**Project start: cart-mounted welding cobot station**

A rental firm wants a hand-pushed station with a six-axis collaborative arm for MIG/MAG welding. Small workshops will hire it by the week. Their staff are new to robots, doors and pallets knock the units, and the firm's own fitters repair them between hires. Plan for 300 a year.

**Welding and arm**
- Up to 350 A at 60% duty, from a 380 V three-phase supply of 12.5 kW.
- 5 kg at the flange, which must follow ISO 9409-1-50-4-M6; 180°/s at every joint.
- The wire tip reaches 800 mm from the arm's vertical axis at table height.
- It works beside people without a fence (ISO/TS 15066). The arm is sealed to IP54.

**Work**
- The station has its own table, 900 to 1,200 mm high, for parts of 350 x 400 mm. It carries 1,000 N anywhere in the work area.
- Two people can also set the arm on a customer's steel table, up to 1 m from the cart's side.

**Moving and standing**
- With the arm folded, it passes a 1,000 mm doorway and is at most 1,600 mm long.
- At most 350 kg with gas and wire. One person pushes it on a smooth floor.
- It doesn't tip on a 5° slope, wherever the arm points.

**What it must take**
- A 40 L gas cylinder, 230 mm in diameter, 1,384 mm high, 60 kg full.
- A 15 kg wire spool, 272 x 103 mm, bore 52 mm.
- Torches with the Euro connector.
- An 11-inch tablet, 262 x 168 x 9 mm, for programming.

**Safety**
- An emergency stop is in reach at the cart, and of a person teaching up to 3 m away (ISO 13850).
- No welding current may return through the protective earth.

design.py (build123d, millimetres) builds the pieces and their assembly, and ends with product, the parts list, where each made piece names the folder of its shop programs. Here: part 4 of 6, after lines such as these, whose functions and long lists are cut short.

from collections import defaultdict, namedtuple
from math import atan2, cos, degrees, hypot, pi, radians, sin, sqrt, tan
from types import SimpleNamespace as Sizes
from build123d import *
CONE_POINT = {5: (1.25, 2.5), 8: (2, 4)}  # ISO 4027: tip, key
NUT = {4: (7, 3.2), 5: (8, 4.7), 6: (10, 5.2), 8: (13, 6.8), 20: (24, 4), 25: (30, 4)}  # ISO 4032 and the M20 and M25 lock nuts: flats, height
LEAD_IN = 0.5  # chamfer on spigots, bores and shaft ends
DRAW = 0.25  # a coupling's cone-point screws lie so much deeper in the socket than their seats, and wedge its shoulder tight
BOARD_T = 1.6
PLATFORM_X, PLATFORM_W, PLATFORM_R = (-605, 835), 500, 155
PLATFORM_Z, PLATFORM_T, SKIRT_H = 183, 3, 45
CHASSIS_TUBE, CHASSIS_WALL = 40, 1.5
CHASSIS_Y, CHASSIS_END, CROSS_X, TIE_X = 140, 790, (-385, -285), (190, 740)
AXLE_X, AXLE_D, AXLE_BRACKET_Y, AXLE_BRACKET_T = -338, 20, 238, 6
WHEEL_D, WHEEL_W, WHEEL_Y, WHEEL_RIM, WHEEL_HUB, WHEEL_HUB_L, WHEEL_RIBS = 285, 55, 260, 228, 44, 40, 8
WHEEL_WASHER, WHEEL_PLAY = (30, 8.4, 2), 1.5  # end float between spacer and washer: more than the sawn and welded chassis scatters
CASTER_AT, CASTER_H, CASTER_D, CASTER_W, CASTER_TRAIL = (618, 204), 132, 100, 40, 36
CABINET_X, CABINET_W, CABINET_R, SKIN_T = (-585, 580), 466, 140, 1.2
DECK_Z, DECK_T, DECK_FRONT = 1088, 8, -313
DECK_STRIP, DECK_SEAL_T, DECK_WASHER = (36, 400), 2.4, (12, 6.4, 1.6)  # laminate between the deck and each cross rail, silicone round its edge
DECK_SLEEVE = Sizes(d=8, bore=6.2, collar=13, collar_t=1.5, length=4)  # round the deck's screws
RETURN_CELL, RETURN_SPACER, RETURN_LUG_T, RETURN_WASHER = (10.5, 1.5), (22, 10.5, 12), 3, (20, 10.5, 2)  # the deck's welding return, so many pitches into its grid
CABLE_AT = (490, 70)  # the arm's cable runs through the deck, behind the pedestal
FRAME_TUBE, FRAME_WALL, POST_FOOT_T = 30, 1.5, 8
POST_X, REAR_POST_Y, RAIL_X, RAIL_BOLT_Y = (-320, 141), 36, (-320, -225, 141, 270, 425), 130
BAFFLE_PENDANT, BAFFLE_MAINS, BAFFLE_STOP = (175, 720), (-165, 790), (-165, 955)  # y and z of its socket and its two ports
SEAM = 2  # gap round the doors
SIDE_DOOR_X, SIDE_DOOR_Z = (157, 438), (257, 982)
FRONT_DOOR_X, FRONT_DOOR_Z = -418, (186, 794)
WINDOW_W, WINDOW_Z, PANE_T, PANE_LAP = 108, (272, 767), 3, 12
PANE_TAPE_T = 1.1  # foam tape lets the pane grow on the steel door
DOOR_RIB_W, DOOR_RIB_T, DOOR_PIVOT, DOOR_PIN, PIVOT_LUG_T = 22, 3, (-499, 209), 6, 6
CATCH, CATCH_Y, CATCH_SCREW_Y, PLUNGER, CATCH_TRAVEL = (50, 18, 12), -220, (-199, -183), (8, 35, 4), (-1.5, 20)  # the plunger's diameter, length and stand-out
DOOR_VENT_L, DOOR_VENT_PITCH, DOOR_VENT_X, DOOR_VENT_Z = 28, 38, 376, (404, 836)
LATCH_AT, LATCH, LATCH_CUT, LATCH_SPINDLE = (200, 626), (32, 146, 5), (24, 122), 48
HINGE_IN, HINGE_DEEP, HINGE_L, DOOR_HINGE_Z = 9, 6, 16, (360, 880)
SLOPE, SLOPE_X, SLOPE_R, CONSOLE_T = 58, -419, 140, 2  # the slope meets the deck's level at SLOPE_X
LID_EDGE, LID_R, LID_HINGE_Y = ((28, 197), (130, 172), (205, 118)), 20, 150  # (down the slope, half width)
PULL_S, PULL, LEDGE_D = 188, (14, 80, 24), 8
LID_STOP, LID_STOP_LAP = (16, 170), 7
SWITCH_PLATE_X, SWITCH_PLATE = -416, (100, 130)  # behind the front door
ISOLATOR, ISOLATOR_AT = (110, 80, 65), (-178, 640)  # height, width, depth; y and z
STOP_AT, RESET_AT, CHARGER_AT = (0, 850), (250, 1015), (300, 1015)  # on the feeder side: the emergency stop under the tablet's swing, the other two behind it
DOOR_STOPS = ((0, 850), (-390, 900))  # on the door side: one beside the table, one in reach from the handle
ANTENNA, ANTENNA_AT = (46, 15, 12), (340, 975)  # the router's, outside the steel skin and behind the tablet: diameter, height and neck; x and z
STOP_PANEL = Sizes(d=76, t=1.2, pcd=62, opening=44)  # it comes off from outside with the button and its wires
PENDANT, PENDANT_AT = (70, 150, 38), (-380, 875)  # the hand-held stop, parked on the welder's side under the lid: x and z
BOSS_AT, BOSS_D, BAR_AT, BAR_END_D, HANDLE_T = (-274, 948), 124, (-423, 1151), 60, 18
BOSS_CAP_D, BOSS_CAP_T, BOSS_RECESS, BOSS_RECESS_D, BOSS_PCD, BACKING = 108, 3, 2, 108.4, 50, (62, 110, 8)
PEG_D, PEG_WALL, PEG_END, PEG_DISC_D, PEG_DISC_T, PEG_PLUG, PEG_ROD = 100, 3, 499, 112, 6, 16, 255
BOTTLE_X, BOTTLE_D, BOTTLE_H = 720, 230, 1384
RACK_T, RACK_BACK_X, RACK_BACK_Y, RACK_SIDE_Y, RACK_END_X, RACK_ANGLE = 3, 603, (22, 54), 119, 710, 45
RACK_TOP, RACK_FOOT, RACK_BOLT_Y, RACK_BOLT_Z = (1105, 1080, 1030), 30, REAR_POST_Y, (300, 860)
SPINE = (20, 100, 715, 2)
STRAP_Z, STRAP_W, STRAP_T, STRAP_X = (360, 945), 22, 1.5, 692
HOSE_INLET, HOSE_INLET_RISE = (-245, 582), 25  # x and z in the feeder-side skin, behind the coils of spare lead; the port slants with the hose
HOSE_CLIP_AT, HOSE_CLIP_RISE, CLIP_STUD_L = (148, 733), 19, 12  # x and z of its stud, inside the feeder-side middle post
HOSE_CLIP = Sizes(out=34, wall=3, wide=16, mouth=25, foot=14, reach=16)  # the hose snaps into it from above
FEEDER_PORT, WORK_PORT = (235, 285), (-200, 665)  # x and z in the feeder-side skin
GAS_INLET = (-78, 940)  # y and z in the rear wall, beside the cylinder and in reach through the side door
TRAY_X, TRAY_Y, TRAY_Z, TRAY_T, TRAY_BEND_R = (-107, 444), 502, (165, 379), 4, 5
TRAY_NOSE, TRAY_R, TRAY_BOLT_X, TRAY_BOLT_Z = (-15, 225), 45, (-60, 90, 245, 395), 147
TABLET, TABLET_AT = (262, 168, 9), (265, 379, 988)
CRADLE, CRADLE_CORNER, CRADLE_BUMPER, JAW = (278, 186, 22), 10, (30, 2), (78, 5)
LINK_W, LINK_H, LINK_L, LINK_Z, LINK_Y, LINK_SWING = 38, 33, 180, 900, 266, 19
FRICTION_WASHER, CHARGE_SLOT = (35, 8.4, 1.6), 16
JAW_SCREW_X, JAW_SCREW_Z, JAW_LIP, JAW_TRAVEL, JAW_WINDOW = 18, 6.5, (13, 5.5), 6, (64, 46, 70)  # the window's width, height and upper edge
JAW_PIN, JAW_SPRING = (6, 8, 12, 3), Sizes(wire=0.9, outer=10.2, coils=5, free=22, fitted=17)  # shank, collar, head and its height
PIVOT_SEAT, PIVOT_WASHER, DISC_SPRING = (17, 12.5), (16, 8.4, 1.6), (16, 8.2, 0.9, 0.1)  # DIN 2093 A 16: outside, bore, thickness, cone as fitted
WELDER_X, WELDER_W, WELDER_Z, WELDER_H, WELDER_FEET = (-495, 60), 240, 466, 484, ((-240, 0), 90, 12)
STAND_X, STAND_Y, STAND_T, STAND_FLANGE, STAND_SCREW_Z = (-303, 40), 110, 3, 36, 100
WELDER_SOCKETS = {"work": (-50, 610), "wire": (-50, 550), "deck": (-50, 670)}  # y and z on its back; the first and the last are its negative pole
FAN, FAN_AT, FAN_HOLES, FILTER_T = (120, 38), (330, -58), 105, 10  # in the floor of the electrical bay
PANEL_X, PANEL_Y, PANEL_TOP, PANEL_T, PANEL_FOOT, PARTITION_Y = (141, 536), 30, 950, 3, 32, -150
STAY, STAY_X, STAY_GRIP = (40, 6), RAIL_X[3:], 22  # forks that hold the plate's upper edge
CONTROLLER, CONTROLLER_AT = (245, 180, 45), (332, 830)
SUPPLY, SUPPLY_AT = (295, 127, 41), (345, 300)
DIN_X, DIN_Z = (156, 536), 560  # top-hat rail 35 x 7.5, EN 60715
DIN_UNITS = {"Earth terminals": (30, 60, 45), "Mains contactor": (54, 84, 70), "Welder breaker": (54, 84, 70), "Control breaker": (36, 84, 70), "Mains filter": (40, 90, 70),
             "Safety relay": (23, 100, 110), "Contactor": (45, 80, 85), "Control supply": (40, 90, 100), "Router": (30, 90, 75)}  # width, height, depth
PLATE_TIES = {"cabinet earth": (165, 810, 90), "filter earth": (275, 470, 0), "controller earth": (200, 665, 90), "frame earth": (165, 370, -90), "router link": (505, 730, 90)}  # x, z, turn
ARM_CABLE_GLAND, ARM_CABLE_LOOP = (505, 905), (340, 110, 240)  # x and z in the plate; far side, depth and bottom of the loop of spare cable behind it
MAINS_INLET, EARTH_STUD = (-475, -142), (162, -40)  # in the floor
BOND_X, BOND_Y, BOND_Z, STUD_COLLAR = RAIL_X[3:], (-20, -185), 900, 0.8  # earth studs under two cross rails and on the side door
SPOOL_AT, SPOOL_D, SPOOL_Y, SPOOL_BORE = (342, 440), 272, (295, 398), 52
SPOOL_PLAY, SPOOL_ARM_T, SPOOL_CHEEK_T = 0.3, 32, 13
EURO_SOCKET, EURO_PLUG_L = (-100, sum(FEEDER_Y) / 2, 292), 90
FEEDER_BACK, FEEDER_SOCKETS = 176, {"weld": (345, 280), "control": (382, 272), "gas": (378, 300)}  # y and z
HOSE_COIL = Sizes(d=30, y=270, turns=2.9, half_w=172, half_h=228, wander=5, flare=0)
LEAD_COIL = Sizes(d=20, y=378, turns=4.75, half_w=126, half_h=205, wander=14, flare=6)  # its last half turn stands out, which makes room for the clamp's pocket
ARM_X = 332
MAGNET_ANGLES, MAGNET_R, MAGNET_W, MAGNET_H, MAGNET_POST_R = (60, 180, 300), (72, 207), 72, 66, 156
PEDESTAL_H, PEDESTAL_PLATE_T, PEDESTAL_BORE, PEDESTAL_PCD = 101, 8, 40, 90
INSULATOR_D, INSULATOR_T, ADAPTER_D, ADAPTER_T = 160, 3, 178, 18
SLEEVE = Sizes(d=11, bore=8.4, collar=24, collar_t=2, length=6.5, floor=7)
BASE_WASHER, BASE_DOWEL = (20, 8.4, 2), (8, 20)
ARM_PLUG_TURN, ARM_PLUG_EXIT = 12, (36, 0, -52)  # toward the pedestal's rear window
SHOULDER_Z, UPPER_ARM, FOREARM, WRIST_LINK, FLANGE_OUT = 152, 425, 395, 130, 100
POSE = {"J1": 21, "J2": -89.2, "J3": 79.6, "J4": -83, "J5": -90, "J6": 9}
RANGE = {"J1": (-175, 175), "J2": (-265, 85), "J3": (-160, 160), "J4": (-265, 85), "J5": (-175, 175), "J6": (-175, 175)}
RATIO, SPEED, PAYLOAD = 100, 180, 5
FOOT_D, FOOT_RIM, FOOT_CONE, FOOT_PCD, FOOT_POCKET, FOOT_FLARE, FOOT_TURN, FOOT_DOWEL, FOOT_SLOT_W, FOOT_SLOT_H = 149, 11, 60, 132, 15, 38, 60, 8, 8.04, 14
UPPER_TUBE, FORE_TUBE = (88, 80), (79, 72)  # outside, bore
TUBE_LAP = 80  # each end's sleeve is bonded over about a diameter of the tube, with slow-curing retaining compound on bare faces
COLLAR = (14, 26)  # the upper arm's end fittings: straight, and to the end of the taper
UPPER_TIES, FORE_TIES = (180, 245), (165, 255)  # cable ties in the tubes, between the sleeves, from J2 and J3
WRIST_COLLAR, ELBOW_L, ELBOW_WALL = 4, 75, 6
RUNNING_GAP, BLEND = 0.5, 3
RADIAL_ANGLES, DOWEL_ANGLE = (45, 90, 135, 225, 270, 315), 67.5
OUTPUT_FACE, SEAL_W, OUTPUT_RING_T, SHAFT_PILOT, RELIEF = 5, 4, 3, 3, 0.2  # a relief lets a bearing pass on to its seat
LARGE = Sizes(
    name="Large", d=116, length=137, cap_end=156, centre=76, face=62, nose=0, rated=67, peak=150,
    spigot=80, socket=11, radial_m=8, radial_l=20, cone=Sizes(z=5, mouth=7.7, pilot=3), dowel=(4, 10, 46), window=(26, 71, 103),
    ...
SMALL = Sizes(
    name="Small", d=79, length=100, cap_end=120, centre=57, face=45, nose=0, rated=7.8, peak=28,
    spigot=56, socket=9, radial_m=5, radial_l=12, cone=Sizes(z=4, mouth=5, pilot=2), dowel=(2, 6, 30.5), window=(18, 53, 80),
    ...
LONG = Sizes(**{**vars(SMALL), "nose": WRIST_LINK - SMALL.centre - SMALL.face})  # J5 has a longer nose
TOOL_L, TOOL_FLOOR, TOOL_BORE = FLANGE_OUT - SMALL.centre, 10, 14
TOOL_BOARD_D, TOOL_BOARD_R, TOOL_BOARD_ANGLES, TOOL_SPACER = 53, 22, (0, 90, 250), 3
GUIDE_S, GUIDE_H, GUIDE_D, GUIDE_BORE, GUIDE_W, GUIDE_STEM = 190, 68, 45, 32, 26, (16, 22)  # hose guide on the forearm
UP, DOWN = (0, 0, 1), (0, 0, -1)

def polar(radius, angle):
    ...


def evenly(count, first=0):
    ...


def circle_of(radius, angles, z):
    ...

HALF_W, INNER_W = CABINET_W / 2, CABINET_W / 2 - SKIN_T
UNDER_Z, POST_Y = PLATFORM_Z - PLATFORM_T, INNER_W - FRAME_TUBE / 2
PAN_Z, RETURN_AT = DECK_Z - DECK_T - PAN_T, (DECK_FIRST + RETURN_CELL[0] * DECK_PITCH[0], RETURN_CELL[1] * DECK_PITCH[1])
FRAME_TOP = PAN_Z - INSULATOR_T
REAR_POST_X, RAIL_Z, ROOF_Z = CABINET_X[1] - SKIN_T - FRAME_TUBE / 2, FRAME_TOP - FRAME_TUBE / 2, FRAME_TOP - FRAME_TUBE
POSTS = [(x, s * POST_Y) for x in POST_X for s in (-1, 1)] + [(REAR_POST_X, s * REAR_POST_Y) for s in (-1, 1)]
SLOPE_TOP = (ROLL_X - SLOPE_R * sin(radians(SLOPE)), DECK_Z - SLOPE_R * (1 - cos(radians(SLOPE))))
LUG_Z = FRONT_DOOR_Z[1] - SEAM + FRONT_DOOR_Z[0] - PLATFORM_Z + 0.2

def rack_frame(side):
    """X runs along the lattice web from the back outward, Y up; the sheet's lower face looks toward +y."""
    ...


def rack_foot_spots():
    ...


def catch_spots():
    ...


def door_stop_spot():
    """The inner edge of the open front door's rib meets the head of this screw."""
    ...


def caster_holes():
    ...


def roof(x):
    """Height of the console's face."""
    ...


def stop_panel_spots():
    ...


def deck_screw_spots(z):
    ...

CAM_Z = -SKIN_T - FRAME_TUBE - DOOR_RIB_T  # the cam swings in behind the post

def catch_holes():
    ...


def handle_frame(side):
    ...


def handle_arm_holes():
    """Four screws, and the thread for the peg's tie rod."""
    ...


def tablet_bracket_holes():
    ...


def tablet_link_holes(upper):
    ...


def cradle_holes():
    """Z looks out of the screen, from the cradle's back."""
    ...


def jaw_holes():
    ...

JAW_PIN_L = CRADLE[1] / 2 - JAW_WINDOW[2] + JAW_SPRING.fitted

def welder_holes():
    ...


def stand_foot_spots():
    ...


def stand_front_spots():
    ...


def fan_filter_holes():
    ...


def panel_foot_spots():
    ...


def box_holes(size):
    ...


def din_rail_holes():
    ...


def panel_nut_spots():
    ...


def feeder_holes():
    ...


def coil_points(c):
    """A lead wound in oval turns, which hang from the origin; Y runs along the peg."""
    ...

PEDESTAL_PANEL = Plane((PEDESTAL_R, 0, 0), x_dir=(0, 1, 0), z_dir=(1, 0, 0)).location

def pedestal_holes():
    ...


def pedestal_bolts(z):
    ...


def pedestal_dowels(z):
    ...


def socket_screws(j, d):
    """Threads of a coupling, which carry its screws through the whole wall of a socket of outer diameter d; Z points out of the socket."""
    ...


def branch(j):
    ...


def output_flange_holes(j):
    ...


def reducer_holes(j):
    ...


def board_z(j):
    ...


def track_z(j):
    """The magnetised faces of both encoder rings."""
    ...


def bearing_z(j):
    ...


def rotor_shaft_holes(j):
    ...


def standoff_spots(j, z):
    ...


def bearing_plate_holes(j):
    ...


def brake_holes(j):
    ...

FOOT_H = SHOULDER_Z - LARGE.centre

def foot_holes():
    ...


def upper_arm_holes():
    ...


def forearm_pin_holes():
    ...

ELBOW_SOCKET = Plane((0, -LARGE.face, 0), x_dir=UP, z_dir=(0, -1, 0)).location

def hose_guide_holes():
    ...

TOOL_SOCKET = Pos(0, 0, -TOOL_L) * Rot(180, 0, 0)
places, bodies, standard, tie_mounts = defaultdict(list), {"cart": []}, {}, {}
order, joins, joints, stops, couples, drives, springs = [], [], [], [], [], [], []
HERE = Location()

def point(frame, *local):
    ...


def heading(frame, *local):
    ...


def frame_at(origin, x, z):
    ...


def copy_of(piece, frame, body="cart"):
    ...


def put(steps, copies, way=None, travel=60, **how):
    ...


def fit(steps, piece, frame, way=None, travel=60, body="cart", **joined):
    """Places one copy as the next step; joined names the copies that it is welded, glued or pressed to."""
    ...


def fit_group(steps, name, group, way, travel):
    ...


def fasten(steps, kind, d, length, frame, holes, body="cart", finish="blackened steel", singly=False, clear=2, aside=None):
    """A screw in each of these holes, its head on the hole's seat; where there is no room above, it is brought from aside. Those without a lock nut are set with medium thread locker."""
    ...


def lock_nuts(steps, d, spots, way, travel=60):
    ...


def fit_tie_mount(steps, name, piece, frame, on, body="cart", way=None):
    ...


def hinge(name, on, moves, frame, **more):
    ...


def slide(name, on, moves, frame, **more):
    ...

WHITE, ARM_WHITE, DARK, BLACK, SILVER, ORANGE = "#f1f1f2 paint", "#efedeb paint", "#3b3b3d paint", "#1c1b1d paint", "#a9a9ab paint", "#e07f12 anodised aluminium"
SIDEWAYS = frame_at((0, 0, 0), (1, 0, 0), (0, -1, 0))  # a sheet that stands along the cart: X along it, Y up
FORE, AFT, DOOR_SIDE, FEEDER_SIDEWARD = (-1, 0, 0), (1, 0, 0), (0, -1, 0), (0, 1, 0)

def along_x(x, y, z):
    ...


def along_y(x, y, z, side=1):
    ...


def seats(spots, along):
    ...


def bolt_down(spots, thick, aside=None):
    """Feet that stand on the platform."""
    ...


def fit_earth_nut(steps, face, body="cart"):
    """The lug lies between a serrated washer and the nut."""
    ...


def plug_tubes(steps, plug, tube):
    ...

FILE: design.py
def build_chassis():
    """MIG-welded upside down in a jig and powder coated, with threads and earth faces masked; then the running gear."""
    tube_z, half = UNDER_Z - CHASSIS_TUBE / 2, PLATFORM_W / 2
    plate = fit(order, "Platform", Pos(0, 0, UNDER_Z))
    cross = [fit(order, "Chassis cross tube", along_y(x, PLATFORM_T - half, tube_z), DOWN, weld=plate) for x in CROSS_X]
    rails = [fit(order, "Chassis rail", along_x(CROSS_X[1] + CHASSIS_TUBE / 2, s * CHASSIS_Y, tube_z), DOWN, weld=[plate, cross[1]]) for s in (-1, 1)]
    for x in TIE_X:
        fit(order, "Chassis tie", along_y(x, CHASSIS_TUBE / 2 - CHASSIS_Y, tube_z), DOWN, weld=rails)
    fit(order, "Caster pad", Pos(CASTER_AT[0], 0, CASTER_H), DOWN, weld=rails)
    brackets = [fit(order, "Axle bracket", Pos(AXLE_X, s * AXLE_BRACKET_Y + AXLE_BRACKET_T / 2, WHEEL_D / 2) * SIDEWAYS, DOWN, weld=cross) for s in (-1, 1)]
    fit(order, "Axle", along_y(AXLE_X, 0, WHEEL_D / 2), DOOR_SIDE, 620, weld=brackets)
    skirt = fit(order, "Door-side skirt", Pos(0, PLATFORM_T - half, 0) * SIDEWAYS, DOOR_SIDE, 320, weld=plate)
    fit(order, "Feeder-side skirt", Pos(0, half, 0) * SIDEWAYS, FEEDER_SIDEWARD, 320, weld=[plate, skirt])
    plug_tubes(order, "Chassis plug", "Chassis rail")
    fit(order, "Earth stud", Pos(*EARTH_STUD, UNDER_Z) * Rot(180, 0, 0), DOWN)
    fit_earth_nut(order, Pos(*EARTH_STUD, PLATFORM_Z))
    for side, name in ((-1, "door-side"), (1, "feeder-side")):
        hub, out, wheel = along_y(AXLE_X, side * WHEEL_Y, WHEEL_D / 2, side), (0, side, 0), name + " wheel"
        midway, axle_end = hub * Pos(0, 0, WHEEL_PLAY / 2), hub * Pos(0, 0, WHEEL_HUB_L + WHEEL_PLAY)
        fit(order, "Wheel spacer", hub * Pos(0, 0, half - WHEEL_Y), out)
        put(order, [copy_of("Wheel", midway, wheel), copy_of("Tyre", midway, wheel)], out)
        fit(order, "Wheel washer", axle_end, out)
        fasten(order, "Button screw", 8, 16, axle_end, seats([(0, 0, WHEEL_WASHER[2])], DOWN))
        fit(order, "Hub cap", midway * Pos(0, 0, WHEEL_W), out, body=wheel, press=bodies[wheel][0])  # a bead snaps into the hub
        hinge(wheel, "cart", wheel, hub)
        swivel, fork, roller = Pos(CASTER_AT[0], side * CASTER_AT[1], 0), name + " caster", name + " caster wheel"
        spindle = swivel * along_y(CASTER_TRAIL, 0, CASTER_D / 2)
        put(order, [copy_of("Caster plate", swivel), copy_of("Caster fork", swivel, fork), copy_of("Caster wheel", spindle, roller)], DOWN)
        fasten(order, "Button screw", 8, 12, swivel, caster_holes(), finish="zinc steel", singly=True)
        hinge(fork, "cart", fork, swivel * Pos(0, 0, CASTER_H - 15))
        hinge(roller, fork, roller, spindle)


PANEL_FACE = Pos(0, PANEL_Y, 0) * SIDEWAYS


def din_x(name):
    """Where the middle of a unit lies on the rail."""
    names = list(DIN_UNITS)
    return DIN_X[0] + 4 + sum(DIN_UNITS[n][0] + 1 for n in names[: names.index(name)]) + DIN_UNITS[name][0] / 2


def twist_lock(socket, cable):
    return frame_at(Vector(socket) + (8, 0, 0), cable, AFT)


def plug_welder(plug, socket, cable):
    fit(order, plug, twist_lock((WELDER_X[1], *WELDER_SOCKETS[socket]), cable), AFT, 28, press="Welder-1")  # it wedges tight with a twist


def fit_bulkhead(steps, piece, nut, face, wall, travel=60):
    """A gland, union or socket on this face of a wall, and its lock nut behind."""
    fit(steps, piece, face, heading(face), travel)
    fit(steps, nut, face * Pos(0, 0, -wall - NUT[20][1]), heading(face, *DOWN), travel)


def build_equipment():
    """Welder and electrical plate stand on the platform before the cabinet is lowered over them."""
    front = frame_at((STAND_X[0], 0, (PLATFORM_Z + WELDER_Z) / 2), DOOR_SIDE, FORE)
    for name, side in (("door-side cheek", -1), ("feeder-side cheek", 1)):
        steps = []
        cheek = fit(steps, "Stand cheek", frame_at((STAND_X[0], side * STAND_Y, front.position.Z), AFT, (0, -side, 0)))
        nuts = put(steps, [copy_of("Clinch nut", along_x(STAND_X[0] + STAND_T, side * WELDER_FEET[1], front.position.Z + s * STAND_SCREW_Z)) for s in (-1, 1)], AFT, 20)
        joins.extend([nut, cheek, "press"] for nut in nuts)
        fit_group(order, name, steps, UP, 60)
    bolt_down(stand_foot_spots(), STAND_T)
    fit(order, "Welder", Pos(0, 0, WELDER_Z), UP)
    fasten(order, "Button screw", 6, 12, Pos(0, 0, WELDER_Z - STAND_T), welder_holes())
    fit(order, "Stand front", front, FORE)
    fasten(order, "Button screw", 4, 10, front, seats([(*spot, STAND_T) for spot in stand_front_spots()], DOWN))
    plug_welder("Work plug", "work", FEEDER_SIDEWARD)
    plug_welder("Work plug", "deck", UP)
    plug_welder("Welding plug", "wire", FEEDER_SIDEWARD)
    fan = Pos(*FAN_AT, PLATFORM_Z)
    fit(order, "Cabinet fan", fan, UP)
    fit(order, "Fan filter", fan, DOWN)
    fasten(order, "Screw", 4, 20, fan, fan_filter_holes())
    fit_tie_mount(order, "fan", "Tie mount", fan * Pos(FAN[0] / 2 + 45, 0), "Platform-1")
    fit_bulkhead(order, "Mains gland", "Mains gland nut", Pos(*MAINS_INLET, PLATFORM_Z), PLATFORM_T)
    steps = []
    plate = fit(steps, "Electrical plate", PANEL_FACE * Pos(0, 0, -PANEL_T))
    nuts = put(steps, [copy_of("Clinch nut", along_y(x, PANEL_Y + PANEL_T, z)) for x, z in panel_nut_spots()], FEEDER_SIDEWARD)
    joins.extend([nut, plate, "press"] for nut in nuts)
    fit_group(order, "electrical plate", steps, UP, 60)
    bolt_down(panel_foot_spots(), PANEL_T)
    for name, size, at in (("Controller", CONTROLLER, CONTROLLER_AT), ("Drive supply", SUPPLY, SUPPLY_AT)):
        fit(order, name, PANEL_FACE * Pos(*at), DOOR_SIDE)
        fasten(order, "Button screw", 4, 8, PANEL_FACE * Pos(*at), box_holes(size))
    rail = fit(order, "DIN rail", PANEL_FACE * Pos(0, DIN_Z), DOOR_SIDE)
    fasten(order, "Button screw", 4, 8, PANEL_FACE * Pos(0, DIN_Z), din_rail_holes())
    for name in DIN_UNITS:
        fit(order, name, PANEL_FACE * Pos(din_x(name), DIN_Z), DOOR_SIDE, snap=rail)
    for name, at in PLATE_TIES.items():
        fit_tie_mount(order, name, "Tie mount", PANEL_FACE * Pos(*at[:2]) * Rot(0, 0, at[2]), "Electrical plate-1")
    fit_bulkhead(order, "Arm cable gland", "Gland nut", PANEL_FACE * Pos(*ARM_CABLE_GLAND), PANEL_T)
    catch = Pos(FRONT_DOOR_X - SEAM, CATCH_Y, PLATFORM_Z)
    unit = put(order, [copy_of("Door catch", catch), copy_of("Catch plunger", catch, "catch plunger")], UP)
    slide("catch plunger", "cart", "catch plunger", catch * frame_at((PLUNGER[1] / 2, 0, CATCH[2] / 2), UP, FORE), range=list(CATCH_TRAVEL), after={"front door": 10}, holds_by=unit)
    fasten(order, "Screw", 4, 20, catch, catch_holes())
    lock_nuts(order, 4, [(*spot, UNDER_Z) for spot in catch_spots()], DOWN)
    door_stop = fasten(order, "Screw", 6, 12, HERE, seats([(*door_stop_spot(), PLATFORM_Z)], DOWN))[0]
    lock_nuts(order, 6, [(*door_stop_spot(), UNDER_Z)], DOWN)
    return door_stop


CONSOLE = frame_at((SLOPE_TOP[0], 0, SLOPE_TOP[1]), (-cos(radians(SLOPE)), 0, -sin(radians(SLOPE))), (-sin(radians(SLOPE)), 0, cos(radians(SLOPE)))) * Pos(0, 0, -CONSOLE_T)
BONDS = [frame_at((x, y, ROOF_Z), FORE, DOWN) for x, y in zip(BOND_X, BOND_Y)] + [frame_at((DOOR_VENT_X - 50, 8 - INNER_W, BOND_Z), FEEDER_SIDEWARD, AFT)]  # the wire leaves along X
BAFFLE = frame_at((POST_X[0] + FRAME_TUBE / 2, 0, 0), FEEDER_SIDEWARD, AFT)
CLIP_SEAT = frame_at((HOSE_CLIP_AT[0], POST_Y - FRAME_TUBE / 2, HOSE_CLIP_AT[1]), UP, DOOR_SIDE) * Rot(0, 0, HOSE_CLIP_RISE)
STOP_FACES = [frame_at((STOP_AT[0], HALF_W, STOP_AT[1]), FORE, FEEDER_SIDEWARD)] + [frame_at((x, -HALF_W, z), AFT, DOOR_SIDE) for x, z in DOOR_STOPS]
ANTENNA_FACE = along_y(ANTENNA_AT[0], HALF_W, ANTENNA_AT[1])
PENDANT_FACE = frame_at((PENDANT_AT[0], WELDER_W / 2, PENDANT_AT[1]), FORE, FEEDER_SIDEWARD)
PENDANT_SOCKET, GAS_UNION = BAFFLE * Pos(*BAFFLE_PENDANT) * Rot(180, 0, 0), frame_at((CABINET_X[1], *GAS_INLET), UP, AFT)
RETURN_LUG = frame_at((*RETURN_AT, DECK_Z - DECK_T - RETURN_SPACER[2]), DOOR_SIDE, DOWN)


def weld_cabinet(steps):
    """Tube frame, skins stitch-welded to it from inside, and the side door on its weld-on hinges."""
    half = FRAME_TUBE / 2
    cross = [fit(steps, "Cross rail", along_y(RAIL_X[2], half - POST_Y, RAIL_Z))]
    post = lambda k, way, to: fit(steps, "Post" if k < 4 else "Rear post", Pos(*POSTS[k], PLATFORM_Z + POST_FOOT_T) * Rot(0, 0, 180), way, weld=to)
    middle = [post(k, DOWN, cross) for k in (2, 3)]
    front_rails = [fit(steps, "Front rail", along_x(POST_X[0] + half, s * POST_Y, RAIL_Z), UP, weld=p) for s, p in zip((-1, 1), middle)]
    rear_rails = [fit(steps, "Rear rail", along_x(POST_X[1] + half, s * POST_Y, RAIL_Z), UP, weld=p) for s, p in zip((-1, 1), middle)]
    front = [post(k, FORE, front_rails[k]) for k in (0, 1)]
    for x, ends in zip(RAIL_X[:2] + RAIL_X[3:], (front, front_rails, rear_rails, rear_rails)):
        cross.append(fit(steps, "Cross rail", along_y(x, half - POST_Y, RAIL_Z), UP, weld=ends))
    ties = [fit(steps, "Rear tie", along_x(RAIL_X[-1] + half, s * REAR_POST_Y, RAIL_Z), UP, weld=cross[-1]) for s in (-1, 1)]
    rear = [post(4 + k, AFT, ties[k]) for k in (0, 1)]
    for spot, above in zip(POSTS, front + middle + rear):
        fit(steps, "Post foot", Pos(*spot, PLATFORM_Z), DOWN, weld=above)
    for x, rail in zip(STAY_X, cross[3:]):
        fit(steps, "Plate stay", frame_at((x - STAY[1] / 2, PANEL_Y + PANEL_T / 2, 0), FEEDER_SIDEWARD, AFT), DOWN, weld=rail)
    near = fit(steps, "Door-side skin", Pos(0, -INNER_W, 0) * SIDEWAYS, DOOR_SIDE, 260, weld=[front[0], middle[0], rear[0], front_rails[0], rear_rails[0]])
    far = fit(steps, "Feeder-side skin", Pos(0, HALF_W, 0) * SIDEWAYS, FEEDER_SIDEWARD, 260, weld=[near, front[1], middle[1], rear[1], front_rails[1], rear_rails[1]])
    fit(steps, "Backing plate", Pos(BOSS_AT[0], BACKING[2] - INNER_W, BOSS_AT[1]) * SIDEWAYS, FEEDER_SIDEWARD, weld=[near, front[0]])
    fit(steps, "Backing plate", Pos(BOSS_AT[0], INNER_W, BOSS_AT[1]) * SIDEWAYS, DOOR_SIDE, weld=[far, front[1]])
    fit(steps, "Tablet backing plate", Pos(0, INNER_W, 0) * SIDEWAYS, DOOR_SIDE, weld=[far, middle[1]])
    fit(steps, "Clip stud", CLIP_SEAT, DOOR_SIDE, 30, weld=middle[1])
    fit(steps, "Air baffle", BAFFLE, DOWN, 900, weld=front)
    fit(steps, "Pivot lug", Pos(0, 0, LUG_Z), DOWN, weld=far)
    fit(steps, "Switch plate", frame_at((SWITCH_PLATE_X, -INNER_W, ISOLATOR_AT[1]), FEEDER_SIDEWARD, AFT), FEEDER_SIDEWARD, weld=near)
    ledge_x = CABINET_X[0] + SKIN_T + LEDGE_D / 2
    fit(steps, "Console ledge", along_y(ledge_x, 0, roof(ledge_x) - (CONSOLE_T + LEDGE_D / 2) / cos(radians(SLOPE))), UP, weld=[near, far])
    jamb = fit(steps, "Door stiffener", frame_at((SIDE_DOOR_X[0] - 1, -INNER_W, SIDE_DOOR_Z[0] + 30), UP, FEEDER_SIDEWARD), FEEDER_SIDEWARD, weld=middle[0])  # the strip that the door shuts on
    leaf = []
    door = fit(leaf, "Side door", Pos(0, -INNER_W, 0) * SIDEWAYS, body="side door")
    for x in (LATCH_AT[0] + 35, DOOR_VENT_X - 50):
        rib = fit(leaf, "Door stiffener", frame_at((x, -INNER_W, SIDE_DOOR_Z[0] + 30), UP, FORE), FEEDER_SIDEWARD, body="side door", weld=door)
    for group, seat, on, body in zip((steps, steps, leaf), BONDS, (*cross[3:], rib), ("cart", "cart", "side door")):
        fit(group, "Earth weld stud", seat, heading(seat), 30, body, weld=on)
        fit_earth_nut(group, seat * Pos(0, 0, STUD_COLLAR), body)
    fit_group(steps, "side door", leaf, DOOR_SIDE, 60)
    for z in DOOR_HINGE_Z:
        pin = frame_at((SIDE_DOOR_X[1] - HINGE_IN, HINGE_DEEP - INNER_W, z), AFT, DOWN)
        fixed, moving = put(steps, [copy_of("Door hinge leaf", pin), copy_of("Door hinge knuckle", pin, "side door")], FEEDER_SIDEWARD)
        joins.extend([[fixed, near, "weld"], [moving, door, "weld"]])
    hinge("side door", "cart", "side door", pin * Rot(180, 0, 0), range=[0, 100], after={"latch": 90}, holds_by="hand")
    stops.extend([{"joint": "side door", "at": 0, "between": [door, jamb]}, {"joint": "side door", "at": 100, "between": [door, near]}])
    latch = Pos(LATCH_AT[0], -HALF_W, LATCH_AT[1]) * SIDEWAYS
    unit = put(steps, [copy_of("Door latch", latch, "side door"), copy_of("Latch spindle", latch * Pos(0, LATCH_SPINDLE), "latch")], DOOR_SIDE)
    fit(steps, "Latch cam", latch * Pos(0, LATCH_SPINDLE, CAM_Z), FEEDER_SIDEWARD, body="latch")
    fasten(steps, "Button screw", 4, 10, latch, seats([(0, LATCH_SPINDLE, CAM_Z)], UP), "latch")
    joins.append([unit[0], door, "snap"])
    hinge("latch", "side door", "latch", latch * Pos(0, LATCH_SPINDLE, -12), range=[0, 90], holds_by=unit)


def fit_handle(steps):
    seat = HANDLE_T - BOSS_RECESS
    near = fit(steps, "Handle arm", handle_frame(-1), DOOR_SIDE)
    fasten(steps, "Screw", 6, 20, handle_frame(-1), handle_arm_holes()[:4])
    bar = fit(steps, "Handle bar", along_y(BAR_AT[0], 0, BAR_AT[1]), FEEDER_SIDEWARD, glue=near)
    fit(steps, "Handle arm", handle_frame(1), FEEDER_SIDEWARD, glue=bar)
    fasten(steps, "Screw", 6, 20, handle_frame(1), handle_arm_holes()[:4])
    fit(steps, "Boss cap", handle_frame(-1) * Pos(0, 0, seat), DOOR_SIDE, glue=near)
    fit(steps, "Peg rod", handle_frame(1) * Pos(0, 0, 1.5), FEEDER_SIDEWARD)
    fit(steps, "Cable peg", handle_frame(1) * Pos(0, 0, seat), FEEDER_SIDEWARD, 260)
    fit(steps, "Peg disc", handle_frame(1) * Pos(0, 0, PEG_END - PEG_DISC_T - HALF_W), FEEDER_SIDEWARD)


def fit_pivot_screw(steps, frame, hole, body, on):
    """Two nested disc springs keep 1.9 kN on the nylon washer as it creeps: 6 N m of friction."""
    floor = frame * Plane(hole.at, z_dir=-Vector(hole.along)).location * Pos(0, 0, -PIVOT_SEAT[1])
    fit(steps, "Pivot washer", floor, heading(floor), body=on)
    for k in range(2):
        fit(steps, "Disc spring washer", floor * Pos(0, 0, PIVOT_WASHER[2] + k * DISC_SPRING[2]), heading(floor), body=body)
    fasten(steps, "Screw", 8, 40, floor, seats([(0, 0, PIVOT_WASHER[2] + 2 * DISC_SPRING[2] + DISC_SPRING[3])], DOWN), body, "zinc steel", clear=12)

def fit_tablet(steps):
    """Two links; each pivot is set by its screw, which squeezes a nylon washer."""
    rise = LINK_H + FRICTION_WASHER[2]
    lower = Pos(TABLET_AT[0] - LINK_L, LINK_Y, LINK_Z)
    bracket, upper = lower * Pos(LINK_L, 0, rise), lower * Pos(0, 0, rise) * Rot(0, 0, LINK_SWING)
    head = upper * Pos(LINK_L, 0, rise) * Rot(0, 0, -LINK_SWING)
    cradle = frame_at((TABLET_AT[0], TABLET_AT[1] - CRADLE[2], TABLET_AT[2]), FORE, FEEDER_SIDEWARD)
    holder, under = [], Pos(0, 0, -FRICTION_WASHER[2])
    link = fit(holder, "Upper tablet link", upper, body="upper link")
    head_washer = fit(holder, "Friction washer", head * under, UP, body="tablet")
    fit(holder, "Tablet head", head, UP, body="tablet")
    fit_pivot_screw(holder, upper, tablet_link_holes(True)[1], "tablet", "upper link")
    elbow_washer = fit(holder, "Friction washer", upper * under, DOWN, body="lower link")
    fit(holder, "Lower tablet link", lower, DOWN, body="lower link")
    fit_pivot_screw(holder, upper, tablet_link_holes(True)[0], "lower link", "upper link")
    root_washer = fit(holder, "Friction washer", bracket * under, UP, body="lower link")
    root = fit(holder, "Tablet bracket", bracket, UP)
    fit_pivot_screw(holder, bracket, tablet_bracket_holes()[0], "lower link", "cart")
    fit(holder, "Tablet cradle", cradle, FEEDER_SIDEWARD, body="tablet")
    fasten(holder, "Screw", 5, 16, cradle, cradle_holes(), "tablet", "zinc steel")
    for k, h in enumerate(jaw_holes(), 1):  # the upper jaw lifts against two springs, 14 to 31 N
        seat, plunger = cradle * frame_at((h.at[0], CRADLE[1] / 2 - JAW_PIN_L, JAW_SCREW_Z), AFT, (0, 1, 0)), []
        pin = fit(plunger, "Jaw pin", seat, body="tablet jaw")
        springs.append({"copy": fit(plunger, "Jaw spring", seat, UP, body="tablet"), "from": ["tablet jaw", point(seat)], "to": ["tablet", point(seat, 0, 0, JAW_SPRING.fitted)]})
        holder.append({"group": f"jaw pin {k}", "steps": plunger})
        put(holder, [f"@jaw pin {k}"], path=[[0, 0, JAW_SPRING.fitted - JAW_PIN_L - 0.3], [0, 40, 0]])
    fit(holder, "Tablet", cradle * Pos(0, 0, CRADLE[2] - TABLET[2]), FEEDER_SIDEWARD, body="tablet")
    for turn, way, body in ((0, UP, "tablet jaw"), (180, DOWN, "tablet")):
        fit(holder, "Cradle jaw", cradle * Rot(0, 0, turn), way, body=body)
        fasten(holder, "Countersunk screw", 4, 12, cradle * Rot(0, 0, turn), jaw_holes(), body, "zinc steel")
    unfolded = {"tablet elbow": 80}  # root and head then swing until they meet the skin or a link
    hinge("tablet root", "cart", "lower link", bracket, range=[-148.9, 4.4], after=unfolded, holds_by=[root_washer, root])
    hinge("tablet elbow", "lower link", "upper link", upper, range=[-6.7, 116], holds_by=[elbow_washer, link])
    hinge("tablet head", "upper link", "tablet", head, range=[-166, 24.8], after=unfolded, holds_by=[head_washer, link])
    slide("tablet jaw", "tablet", "tablet jaw", seat * Pos(0, 0, JAW_PIN_L - 10), range=[0, JAW_TRAVEL])
    stops.extend([{"joint": "tablet jaw", "at": 0, "between": ["Cradle jaw-1", "Tablet cradle-1"]}, {"joint": "tablet jaw", "at": JAW_TRAVEL, "between": [pin, "Tablet cradle-1"]}])
    fit_group(steps, "tablet holder", holder, FEEDER_SIDEWARD, 60)
    fasten(steps, "Button screw", 6, 16, Pos(0, -SKIN_T - BACKING[2], 0) * bracket, tablet_bracket_holes()[1:])


CABINET_TIES = {
    "mains feed": (frame_at((-110, -INNER_W, 640), (1, 0, -0.8), FEEDER_SIDEWARD), "Door-side skin-1"),
    "stop roof": (frame_at((RAIL_X[2], 100, ROOF_Z), FORE, DOWN), "Cross rail-1"),
    "pendant roof": (frame_at((RAIL_X[1], 165, ROOF_Z), FORE, DOWN), "Cross rail-3"),
    "door roof": (frame_at((RAIL_X[1], 0, ROOF_Z), DOOR_SIDE, DOWN), "Cross rail-3"),
    "reset roof": (frame_at((RAIL_X[3], 90, ROOF_Z), FEEDER_SIDEWARD, DOWN), "Cross rail-4"),
    "antenna roof": (frame_at((RAIL_X[4], 90, ROOF_Z), (-1, 1, 0), DOWN), "Cross rail-5"),
    "gas high": (frame_at((CABINET_X[1] - SKIN_T, 72, 800), DOWN, FORE), "Feeder-side skin-1"),
    "gas low": (frame_at((CABINET_X[1] - SKIN_T, 72, 420), DOWN, FORE), "Feeder-side skin-1"),
}


def fit_deck(steps):
    """The deck is part of the welding circuit: laminate and bushes part it from the earthed frame, and it has a return lead of its own."""
    table, under = [], Pos(0, 0, DECK_Z - DECK_T)
    put(steps, [copy_of("Deck insulator", Pos(x, 0, FRAME_TOP)) for x in RAIL_X[1:]], UP)
    deck = fit(table, "Deck", under)
    fit(table, "Spatter pan", Pos(0, 0, PAN_Z), DOWN, weld=deck)
    fit(table, "Deck seal", under, UP, glue=deck)
    fit_group(steps, "deck", table, UP, 60)
    heads = [Pos(at) * Rot(180, 0, 0) for at in deck_screw_spots(FRAME_TOP - FRAME_WALL)]
    put(steps, [copy_of("Deck bush", head) for head in heads], DOWN)
    put(steps, [copy_of("Deck washer", head * Pos(0, 0, DECK_SLEEVE.collar_t)) for head in heads], DOWN)
    fasten(steps, "Screw", 6, 16, HERE, seats(deck_screw_spots(FRAME_TOP - FRAME_WALL - DECK_SLEEVE.collar_t - DECK_WASHER[2]), UP), clear=60)
    fit(steps, "Deck grommet", Pos(*CABLE_AT, PAN_Z), UP)
    fit(steps, "Return spacer", RETURN_LUG * Pos(0, 0, -RETURN_SPACER[2]), DOWN)
    fit(steps, "Return washer", RETURN_LUG * Pos(0, 0, RETURN_LUG_T), DOWN)
    fasten(steps, "Screw", 10, 25, RETURN_LUG, seats([(0, 0, RETURN_LUG_T + RETURN_WASHER[2])], DOWN), finish="zinc steel")


def build_cabinet():
    """All that ends in its feeder-side bay is wired while the cabinet is open from below."""
    steps = []
    weld_cabinet(steps)
    for seat in [stop * Pos(spot) for stop in STOP_FACES for spot in stop_panel_spots()]:
        skin = "Feeder-side skin-1" if seat.position.Y > 0 else "Door-side skin-1"
        fit(steps, "Clinch nut", seat * Pos(0, 0, -SKIN_T) * Rot(180, 0, 0), heading(seat, *DOWN), 20, press=skin)
    fit(steps, "Hose clip", CLIP_SEAT, DOOR_SIDE)
    lock_nuts(steps, 5, [point(CLIP_SEAT, 0, 0, HOSE_CLIP.wall)], DOOR_SIDE)
    for name, (x, z) in (("Reset button", RESET_AT), ("Charging socket", CHARGER_AT)):
        fit(steps, name, along_y(x, HALF_W, z), FEEDER_SIDEWARD)
        fit(steps, "Button nut", along_y(x, INNER_W - 6, z), DOOR_SIDE)
    switch = frame_at((SWITCH_PLATE_X, *ISOLATOR_AT), UP, FORE)
    put(steps, [copy_of("Isolator", switch * Pos(0, 0, -DOOR_RIB_T))], path=[[12, 0, 0], [0, 100, 0]])
    fit(steps, "Isolator handle", switch, FORE, 20)
    for piece, (x, z), rise in (("Hose grommet", FEEDER_PORT, 0), ("Inlet grommet", HOSE_INLET, HOSE_INLET_RISE)):
        fit(steps, piece, along_y(x, INNER_W, z) * Rot(0, 0, 90 - rise), FEEDER_SIDEWARD)
    fit(steps, "Outlet grommet", HERE, AFT)
    for port in (BAFFLE_MAINS, BAFFLE_STOP):
        fit(steps, "Cable grommet", along_x(BAFFLE.position.X, *port), FORE, 20)
    fit_bulkhead(steps, "Work lead gland", "Work lead gland nut", along_y(WORK_PORT[0], HALF_W, WORK_PORT[1]), SKIN_T)
    fit_bulkhead(steps, "Gas union", "Gland nut", GAS_UNION, SKIN_T)
    fit_bulkhead(steps, "Pendant socket", "Gland nut", PENDANT_SOCKET, SKIN_T)
    fit_bulkhead(steps, "WLAN antenna", "Gland nut", ANTENNA_FACE, SKIN_T)
    for name, (frame, on) in CABINET_TIES.items():
        fit_tie_mount(steps, name, "Tie mount", frame, on)
    for k, stop in enumerate(STOP_FACES, 1):
        panel, face = [], stop * Pos(0, 0, STOP_PANEL.t)
        fit(panel, "Stop panel", stop)
        fit(panel, "Emergency stop", face, heading(stop))
        fit(panel, "Button nut", stop * Pos(0, 0, -6), heading(stop, *DOWN))
        fit_group(steps, f"stop panel {k}", panel, heading(stop), 60)
        fasten(steps, "Button screw", 4, 8, face, seats(stop_panel_spots(), DOWN), finish=WHITE)
    fit_deck(steps)
    fit_handle(steps)
    fit_tablet(steps)
    bolts = [(s * RACK_BOLT_Y, z) for s in (-1, 1) for z in RACK_BOLT_Z]
    fit(steps, "Rack spine", Pos(CABINET_X[1] + SPINE[0] / 2, 0, PLATFORM_Z), AFT)
    plug_tubes(steps, "Spine plug", "Rack spine")
    put(steps, [copy_of("Spine spacer", along_x(CABINET_X[1] + SPINE[3], *at)) for at in bolts], AFT)
    fit(steps, "Door-side upright", rack_frame(-1), AFT)
    fit(steps, "Feeder-side upright", rack_frame(1), AFT)
    fasten(steps, "Button screw", 6, 35, HERE, seats([(RACK_BACK_X, *at) for at in bolts], FORE))
    lock_nuts(steps, 6, [(REAR_POST_X + FRAME_TUBE / 2 - FRAME_WALL, *at) for at in bolts], FORE)
    for z in RACK_BOLT_Z:
        fit(steps, "Cylinder pad", along_x(CABINET_X[1] + SPINE[0], 0, z), AFT, glue="Rack spine-1")
    fit_group(order, "cabinet", steps, UP, 900)
    fasten(order, "Screw", 8, 12, HERE, seats([(*spot, UNDER_Z) for spot in POSTS], UP))
    for side in (-1, 1):
        bolt_down([spot for spot in rack_foot_spots() if spot[1] * side > 0], RACK_T, (0, side * 200, 0))
    pendant = put(order, [copy_of("Stop pendant", PENDANT_FACE)], path=[[0, 0, 150], [-300, 0, 0]])[0]
    joins.append([pendant, "Welder-1", "magnet"])


def hang_front_door(door_stop):
    leaf, front = [], frame_at((CABINET_X[0], 0, 0), FEEDER_SIDEWARD, AFT)
    door = fit(leaf, "Front door", front, body="front door")
    ribs = [fit(leaf, "Door rib", Pos(0, 0, z), way, body="front door", weld=door) for z, way in ((FRONT_DOOR_Z[0], DOWN), (FRONT_DOOR_Z[1] - SEAM - DOOR_RIB_T, UP))]
    window = front * Pos(0, sum(WINDOW_Z) / 2, SKIN_T)
    tape = fit(leaf, "Pane tape", window, AFT, 200, "front door", glue=door)
    fit(leaf, "Window pane", window * Pos(0, 0, PANE_TAPE_T), AFT, 200, "front door", glue=tape)
    fit(order, "Door washer", Pos(*DOOR_PIVOT, PLATFORM_Z), FORE)
    fit_group(order, "front door", leaf, FORE, 200)
    from_above = [[40, -50, 0], [0, 0, DECK_Z]]
    put(order, [copy_of("Door pivot", Pos(*DOOR_PIVOT, PLATFORM_Z))], path=[[0, 0, 25], *from_above])
    lock_nuts(order, 5, [(*DOOR_PIVOT, UNDER_Z)], DOWN)
    put(order, [copy_of("Door washer", Pos(*DOOR_PIVOT, FRONT_DOOR_Z[1] - SEAM))], path=from_above)
    put(order, [copy_of("Door pivot", Pos(*DOOR_PIVOT, LUG_Z) * Rot(180, 0, 0))], path=[[0, 0, -25], *from_above])
    hinge("front door", "cart", "front door", Pos(*DOOR_PIVOT, FRONT_DOOR_Z[0]) * Rot(180, 0, 0), range=[0, 90], holds_by="hand")
    stops.extend([{"joint": "front door", "at": 0, "between": [ribs[0], "Catch plunger-1"]}, {"joint": "front door", "at": 90, "between": [ribs[0], door_stop]}])


def fit_console():
    hood, studs = [], [Pos(RAIL_X[0], s * RAIL_BOLT_Y, DECK_Z - CONSOLE_T) * Rot(180, 0, 0) for s in (-1, 1)]
    console = fit(hood, "Console", CONSOLE)
    rebate = fit(hood, "Lid stop", CONSOLE * Pos(LID_EDGE[2][0] - LID_STOP_LAP + LID_STOP[0] / 2, 0, -CONSOLE_T), heading(CONSOLE, *DOWN), weld=console)
    for stud in studs:
        fit(hood, "Weld stud", stud, DOWN, weld=console)
        fit(order, "Console spacer", stud, UP)
    order.append({"group": "console", "steps": hood})
    put(order, ["@console"], path=[[0, 0, 40], [-350, 0, 0]])  # under the handle
    for stud in studs:  # the nuts go in through the lid's opening
        for piece, deeper in (("Deck washer", 0), ("Lock nut M5", DECK_WASHER[2])):
            put(order, [copy_of(piece, stud * Pos(0, 0, DECK_Z - CONSOLE_T - FRAME_TOP + FRAME_WALL + deeper))], path=[[0, 0, deeper - 94], [-400, 0, 0]])
    knuckles = []
    for y in (-LID_HINGE_Y, LID_HINGE_Y):
        pin = CONSOLE * frame_at((LID_EDGE[0][0] + HINGE_IN, y, -HINGE_DEEP), (-1, 0, 0), (0, 1, 0))
        unit = put(order, [copy_of("Lid hinge leaf", pin), copy_of("Lid hinge knuckle", pin, "lid")], path=[list(Vector(heading(CONSOLE, *move))) for move in ((0, 0, -5), (40, -y / 2, 0), (0, 0, 100))])
        joins.append([unit[0], console, "glue"])
        knuckles.append(unit[1])
    lid = fit(order, "Console lid", CONSOLE, heading(CONSOLE), body="lid", glue=knuckles)
    fit(order, "Lid pull", CONSOLE * Pos(PULL_S, 0, CONSOLE_T), heading(CONSOLE), body="lid", glue=lid)
    hinge("lid", "cart", "lid", pin * Rot(180, 0, 0), range=[0, 96], holds_by=unit)
    stops.extend([{"joint": "lid", "at": 0, "between": [lid, rebate]}, {"joint": "lid", "at": 96, "between": [lid, console]}])


def on_peg(coil):
    return Pos(BOSS_AT[0], coil.y, BOSS_AT[1] + PEG_D / 2)


def load_cart():
    fit(order, "Feeder tray", Pos(0, 0, TRAY_Z[0]), FEEDER_SIDEWARD)
    fasten(order, "Button screw", 8, 20, HERE, seats([(x, PLATFORM_W / 2 + TRAY_T, TRAY_BOLT_Z) for x in TRAY_BOLT_X], DOOR_SIDE))
    lock_nuts(order, 8, [(x, PLATFORM_W / 2 - PLATFORM_T, TRAY_BOLT_Z) for x in TRAY_BOLT_X], DOOR_SIDE, 20)
    spool = along_y(SPOOL_AT[0], SPOOL_Y[0], SPOOL_AT[1])
    feeder = put(order, [copy_of("Wire feeder", HERE)], path=[[0, 10, 0], [0, 0, 230], [0, 300, 0]])[0]
    fasten(order, "Button screw", 8, 16, Pos(0, 0, -TRAY_T), feeder_holes())
    fit(order, "Welding plug", twist_lock((FEEDER_BACK, *FEEDER_SOCKETS["weld"]), DOOR_SIDE), AFT, 30, press=feeder)  # it wedges tight with a twist
    fit(order, "Torch plug", frame_at(EURO_SOCKET, UP, FORE), FORE, 20)
    put(order, [copy_of("Wire spool", spool, "spool")], path=[[0, 0, 200], [0, 300, 0]])
    fit(order, "Spool spindle", spool * Pos(0, 0, -SPOOL_PLAY), FEEDER_SIDEWARD, 170)
    hinge("spool", "cart", "spool", spool)
    bottle = put(order, [copy_of(name, Pos(BOTTLE_X, 0, PLATFORM_Z)) for name in ("Gas cylinder", "Cylinder cap")], AFT, 250)[0]
    joins.append([bottle, "Platform-1", "rests"])
    for z in STRAP_Z:
        strap = put(order, [copy_of("Cylinder strap", Pos(BOTTLE_X, 0, z))], in_place="threaded")[0]
        joins.extend([strap, upright, "tie"] for upright in ("Door-side upright-1", "Feeder-side upright-1"))  # sewn loops through the slots
    for name, coil in (("Spare hose package", HOSE_COIL), ("Work lead", LEAD_COIL)):
        lead = put(order, [copy_of(name, on_peg(coil))], in_place="wound")[0]
        joins.append([lead, "Cable peg-1", "rests"])
    tail = on_peg(LEAD_COIL) * Spline(coil_points(LEAD_COIL))
    end = frame_at(tail @ 1, (tail % 1).cross(Vector(FEEDER_SIDEWARD)), tail % 1)
    clamp = fit(order, "Work clamp", end, heading(end), 12, crimp=lead)
    fit(order, "Clamp pocket", end, heading(end), 130, press=clamp)


build_chassis()
stop_screw = build_equipment()
build_cabinet()
hang_front_door(stop_screw)
fit_console()


# The arm's frames. In BASE the arm reaches along -X and the shoulder stands out along -Y; in UPPER, FORE_ARM and WRIST, Z runs along the link.
DECK = Pos(ARM_X, 0, DECK_Z)
ADAPTER = DECK * Pos(0, 0, PEDESTAL_H + INSULATOR_T)
ARM_PLUG = ADAPTER * Rot(0, 0, ARM_PLUG_TURN)
FOOT = ADAPTER * Pos(0, 0, ADAPTER_T) * Rot(0, 0, FOOT_TURN)
BASE = ADAPTER * Pos(0, 0, ADAPTER_T) * Rot(0, 0, POSE["J1"])
UPPER = BASE * Pos(0, 0, SHOULDER_Z) * Rot(0, -90 - POSE["J2"], 0)
FORE_ARM = UPPER * Pos(0, 0, UPPER_ARM) * Rot(0, -POSE["J3"], 0)
WRIST = FORE_ARM * Pos(0, -SMALL.centre - SMALL.face, FOREARM) * Rot(0, -90 - POSE["J4"], 0)
HAND = WRIST * Pos(0, 0, WRIST_LINK) * Rot(0, 0, 90 + POSE["J5"])
MODULE = {
    "J1": BASE * frame_at((0, 0, FOOT_H), (0, -1, 0), UP),
    "J2": UPPER * frame_at((0, -LARGE.face, 0), UP, (0, -1, 0)),
    "J3": UPPER * frame_at((0, -LARGE.face, UPPER_ARM), DOWN, (0, -1, 0)),
    "J4": FORE_ARM * frame_at((0, -SMALL.centre, FOREARM), DOWN, (0, 1, 0)),
    "J5": WRIST * frame_at((0, 0, SMALL.centre), (0, 1, 0), DOWN),
    "J6": HAND * frame_at((-SMALL.centre, 0, 0), DOWN, (1, 0, 0)),
}
TOOL = HAND * frame_at((-FLANGE_OUT, 0, 0), UP, (-1, 0, 0)) * Rot(0, 0, POSE["J6"])
AXES = {  # size, the body of its housing, the body of its output, the socket that takes the output
    "J1": (LARGE, "shoulder", "cart", FOOT * Pos(0, 0, FOOT_H)),
    "J2": (LARGE, "upper arm", "shoulder", MODULE["J1"] * branch(LARGE)),
    "J3": (LARGE, "upper arm", "forearm", FORE_ARM * ELBOW_SOCKET),
    "J4": (SMALL, "forearm", "wrist 1", MODULE["J5"] * branch(SMALL)),
    "J5": (LONG, "wrist 1", "wrist 2", MODULE["J6"] * branch(SMALL)),
    "J6": (SMALL, "wrist 2", "tool", TOOL * TOOL_SOCKET),
}
CHAIN = ["cart", "shoulder", "upper arm", "forearm", "wrist 1", "wrist 2", "tool"]
TOOL_BOARD = TOOL * Pos(0, 0, -TOOL_FLOOR - TOOL_SPACER) * Rot(180, 0, 0)
wired = {}  # for each axis, the copies that its wires end on


def build_base():
    steps = []
    plate = fit(steps, "Pedestal plate", DECK * Pos(0, 0, PEDESTAL_H - PEDESTAL_PLATE_T))
    panels = [DECK * Rot(0, 0, a) * PEDESTAL_PANEL for a in evenly(3)]
    for panel in panels:
        fit(steps, "Pedestal panel", panel, heading(panel), weld=plate)
    for k, angle in enumerate(MAGNET_ANGLES, 1):
        frame, name = DECK * Rot(0, 0, angle), f"magnet lever {k}"
        lever = frame * Pos(MAGNET_POST_R, 0, 0) * Rot(0, 0, 90)
        unit = put(steps, [copy_of("Switchable magnet", frame), copy_of("Magnet lever", lever, name)], heading(frame, 1, 0, 0), 150)
        joins.append([unit[0], "Deck-1", "magnet"])
        hinge(name, "cart", name, lever * Pos(0, 0, MAGNET_H) * Rot(180, 0, 0), range=[0, 180], holds_by=unit)
    for panel in panels:
        fasten(steps, "Countersunk screw", 4, 10, panel, pedestal_holes())
    dowels = put(steps, [copy_of("Insulating dowel", DECK * Pos(at)) for at in pedestal_dowels(PEDESTAL_H - PEDESTAL_PLATE_T)], UP, 20)
    joins.extend([dowel, plate, "glue"] for dowel in dowels)  # retaining compound; a press would chip them
    fit(steps, "Insulator", DECK * Pos(0, 0, PEDESTAL_H), UP)
    fit(steps, "Adapter plate", ADAPTER, UP)
    put(steps, [copy_of("Insulating sleeve", ADAPTER * Pos(at)) for at in pedestal_bolts(SLEEVE.floor)], UP)
    put(steps, [copy_of("Base washer", ADAPTER * Pos(at)) for at in pedestal_bolts(SLEEVE.floor + SLEEVE.collar_t)], UP)
    fasten(steps, "Screw", 8, 25, ADAPTER, seats(pedestal_bolts(SLEEVE.floor + SLEEVE.collar_t + BASE_WASHER[2]), DOWN))
    fit(steps, "Arm socket", ADAPTER, DOWN, 120)
    fit(steps, "Arm plug", ARM_PLUG, DOWN, 120)
    fit(steps, "Foot", FOOT, UP)
    dowels = [copy_of("Foot dowel", FOOT * Pos(at)) for at in circle_of(FOOT_PCD / 2, evenly(2), -8)]
    steps.insert(-1, {"put": dowels, "from": UP, "travel": 20})
    joins.extend([dowel, "Adapter plate-1", "press"] for dowel in dowels)
    fasten(steps, "Button screw", 8, 25, FOOT, foot_holes(), finish="zinc steel")
    fit_group(order, "magnetic base", steps, UP, 100)


def fit_dowel(steps, j, coupling, body, spigot):
    fit(steps, f"{j.name} dowel", coupling * Pos(*polar(j.dowel[2], DOWEL_ANGLE), -j.dowel[1] / 2), heading(coupling, *DOWN), 20, body, press=spigot)


def fit_link_pins(steps, tube, frame, holes, body):
    """They are driven in flush while the adhesive is wet."""
    for h in holes:
        seat = frame * Plane(h.at, z_dir=h.along).location
        fit(steps, "Link pin", seat, heading(seat, *DOWN), 10, body, press=tube)


def couple(j, socket, body):
    """Each cone bears on the flank of its seat that draws the spigot in; the screws are tightened crosswise, with thread locker.

    M8 at 7 N m: 15 kN on the shoulder, which stays shut to 310 N m of bending and holds 240 N m of torque by friction; 260 MPa in the seats.
    M5 at 1.6 N m: 5.4 kN, 78 and 60 N m; 250 MPa.
    """
    end = (j.spigot - j.cone.mouth + CONE_POINT[j.radial_m][0]) / 2 + DRAW + j.radial_l
    for h in socket_screws(j, 2 * end):
        seat = socket * Plane(h.at, z_dir=-Vector(h.along)).location
        fit(order, f"{j.name} coupling screw", seat, heading(seat), j.radial_l + 30, body)

def build_module(axis):
    """One servo joint, built and run in on the bench; its cap goes on once the arm is wired."""
    (j, case, out, socket), frame, rotor = AXES[axis], MODULE[axis], axis + " rotor"
    size, variant, at = j.name, "Long" if j.nose else j.name, lambda z: frame * Pos(0, 0, z)
    capward, outward, reach = heading(frame), heading(frame, *DOWN), j.cap_end + j.nose
    hollow, gear, steps = [], [], []
    unit = put(gear, [copy_of(f"{size} reducer case", frame, case), copy_of(f"{size} reducer output", socket * Pos(0, 0, j.nose), out), copy_of(f"{size} wave generator", frame, rotor)])
    shaft = fit(hollow, f"{size} rotor shaft", frame, body=rotor)
    guide = put(hollow, [copy_of(f"{size} tube bearing {name} ring", at(j.tube_bearing_z), body) for name, body in (("inner", out), ("outer", rotor))], outward)
    joins.append([guide[1], shaft, "press"])
    fit_group(gear, axis + " rotor shaft", hollow, capward, 60)
    fasten(gear, "Screw", *j.input_screws[1:3], frame, rotor_shaft_holes(j), rotor)
    magnets = fit(gear, f"{size} rotor", frame, capward, body=rotor, glue=shaft)
    rings = put(gear, [copy_of(f"{size} bearing inner ring", at(bearing_z(j)), rotor), copy_of(f"{size} bearing outer ring", at(bearing_z(j)), case)], capward)
    joins.append([rings[0], shaft, "press"])

    housing = fit(steps, f"{variant} housing", frame, body=case)
    stator = put(steps, [copy_of(f"{size} stator", frame, case), copy_of(f"{size} windings", frame, case)], outward, reach)
    joins.append([stator[0], housing, "glue"])
    fit_group(steps, axis + " gear", gear, outward, reach)
    fasten(steps, "Screw", *j.gear_screws[1:3], frame, reducer_holes(j), case)
    fit(steps, f"{size} lip seal", at(RUNNING_GAP + LEAD_IN - j.nose), outward, body=case, press=housing)
    flange = fit(steps, f"{variant} output flange", socket, outward, body=out)
    fasten(steps, "Screw", *j.output_screws[1:3], socket, output_flange_holes(j), out)
    fit_dowel(steps, j, socket, out, flange)
    tube = fit(steps, f"{size} cable tube", frame, capward, reach, out, glue=[flange, guide[0]])  # the bearing centres it while the compound cures
    fit(steps, f"{size} wave spring", at(bearing_z(j) + j.bearing[3]), capward, body=case)
    fit(steps, f"{size} bearing plate", frame, capward, body=case)
    fasten(steps, "Screw", *j.plate_screws[1:3], frame, bearing_plate_holes(j)[:3], case)
    brake = put(steps, [copy_of(f"{size} brake", frame, case), copy_of(f"{size} brake disc", frame, rotor)], capward)
    joins.append([brake[1], shaft, "glue"])  # the hub is bonded and the disc floats on it
    fasten(steps, "Screw", *j.brake_screws[1:3], frame, brake_holes(j), case)
    fit(steps, f"{size} motor encoder ring", frame, capward, body=rotor, glue=shaft)
    fit(steps, f"{size} output encoder ring", at(track_z(j) - OUTPUT_RING_T), capward, body=out, glue=tube)  # medium retaining compound, which a puller frees
    put(steps, [copy_of(f"{size} standoff", frame * Pos(spot), case) for spot in standoff_spots(j, j.plate[1])], capward)
    board = fit(steps, "Elbow drive board" if axis == "J3" else f"{size} drive board", at(board_z(j)), capward, body=case)
    fasten(steps, "Screw", j.standoff[0], 6, frame, seats(standoff_spots(j, board_z(j) + BOARD_T), DOWN), case)
    wired[axis] = Sizes(board=board, motor=stator[1], brake=brake[0])

    parent, child = sorted((case, out), key=CHAIN.index)
    sense = frame if axis in ("J1", "J2", "J3") else frame * Rot(180, 0, 0)
    hinge(axis, parent, child, sense, range=[limit - POSE[axis] for limit in RANGE[axis]])
    hinge(rotor, case, rotor, sense)
    couples.append({"follows": rotor, "drive": axis, "ratio": -RATIO if child == out else RATIO, "between": [unit[2], unit[1]], "unit": True})
    drives.append({"joint": axis, "by": [stator[0], magnets], "rated": j.rated, "peak": j.peak, "speed": SPEED, "brake": True})
    return steps


def build_arm():
    for axis in ("J1", "J2"):  # these two enter their sockets output first
        j, _, out, socket = AXES[axis]
        fit_group(order, axis, build_module(axis), heading(socket), 40)
        couple(j, socket, out)

    link, ends = [], [MODULE[axis] * branch(LARGE) for axis in ("J2", "J3")]
    tube = fit(link, "Upper arm tube", ends[0] * Pos(0, 0, COLLAR[1]), body="upper arm")
    for name, z, way in zip(("upper arm low", "upper arm high"), UPPER_TIES, (DOWN, UP)):
        seat = UPPER * frame_at((UPPER_TUBE[1] / 2, -LARGE.face - LARGE.centre, z), UP, FORE)
        fit_tie_mount(link, name, "Upper arm tie mount", seat, tube, "upper arm", heading(UPPER, *way))
    for end in ends:
        fit_dowel(link, LARGE, end, "upper arm", fit(link, "Upper arm fitting", end, heading(end, *DOWN), TUBE_LAP + 20, "upper arm", glue=tube))
    fit_link_pins(link, tube, places["Upper arm tube"][0], upper_arm_holes(), "upper arm")
    fit_group(order, "upper arm", link, heading(ends[0]), 40)
    couple(LARGE, ends[0], "upper arm")
    fit_group(order, "J3", build_module("J3"), heading(ends[0]), 40)
    couple(LARGE, ends[1], "upper arm")

    link, end, guide = [], MODULE["J4"] * branch(SMALL), FORE_ARM * Pos(0, 0, GUIDE_S)
    tube = fit(link, "Forearm tube", FORE_ARM * Pos(0, 0, ELBOW_L), body="forearm")
    for name, z, way in zip(("forearm low", "forearm high"), FORE_TIES, (DOWN, UP)):
        seat = FORE_ARM * frame_at((0, FORE_TUBE[1] / 2, z), UP, DOOR_SIDE)
        fit_tie_mount(link, name, "Forearm tie mount", seat, tube, "forearm", heading(FORE_ARM, *way))
    fit(link, "Elbow", FORE_ARM, heading(FORE_ARM, *DOWN), TUBE_LAP + 20, "forearm", glue=tube)
    fit_dowel(link, SMALL, end, "forearm", fit(link, "Wrist fitting", end, heading(FORE_ARM), TUBE_LAP + 20, "forearm", glue=tube))
    fit_link_pins(link, tube, places["Forearm tube"][0], forearm_pin_holes(), "forearm")
    fit(link, "Hose guide", guide, heading(guide, 1, 0, 0), body="forearm")
    fasten(link, "Screw", 3, 12, guide, hose_guide_holes(), "forearm")
    fit_group(order, "forearm", link, heading(MODULE["J3"], *DOWN), 40)
    couple(LARGE, AXES["J3"][3], "forearm")
    fit_group(order, "J4", build_module("J4"), heading(FORE_ARM), 40)
    couple(SMALL, end, "forearm")
    for before, axis in (("J4", "J5"), ("J5", "J6")):  # these two take the output before them in their branch
        fit_group(order, axis, build_module(axis), heading(MODULE[before], *DOWN), 40)
        couple(SMALL, AXES[before][3], AXES[before][2])
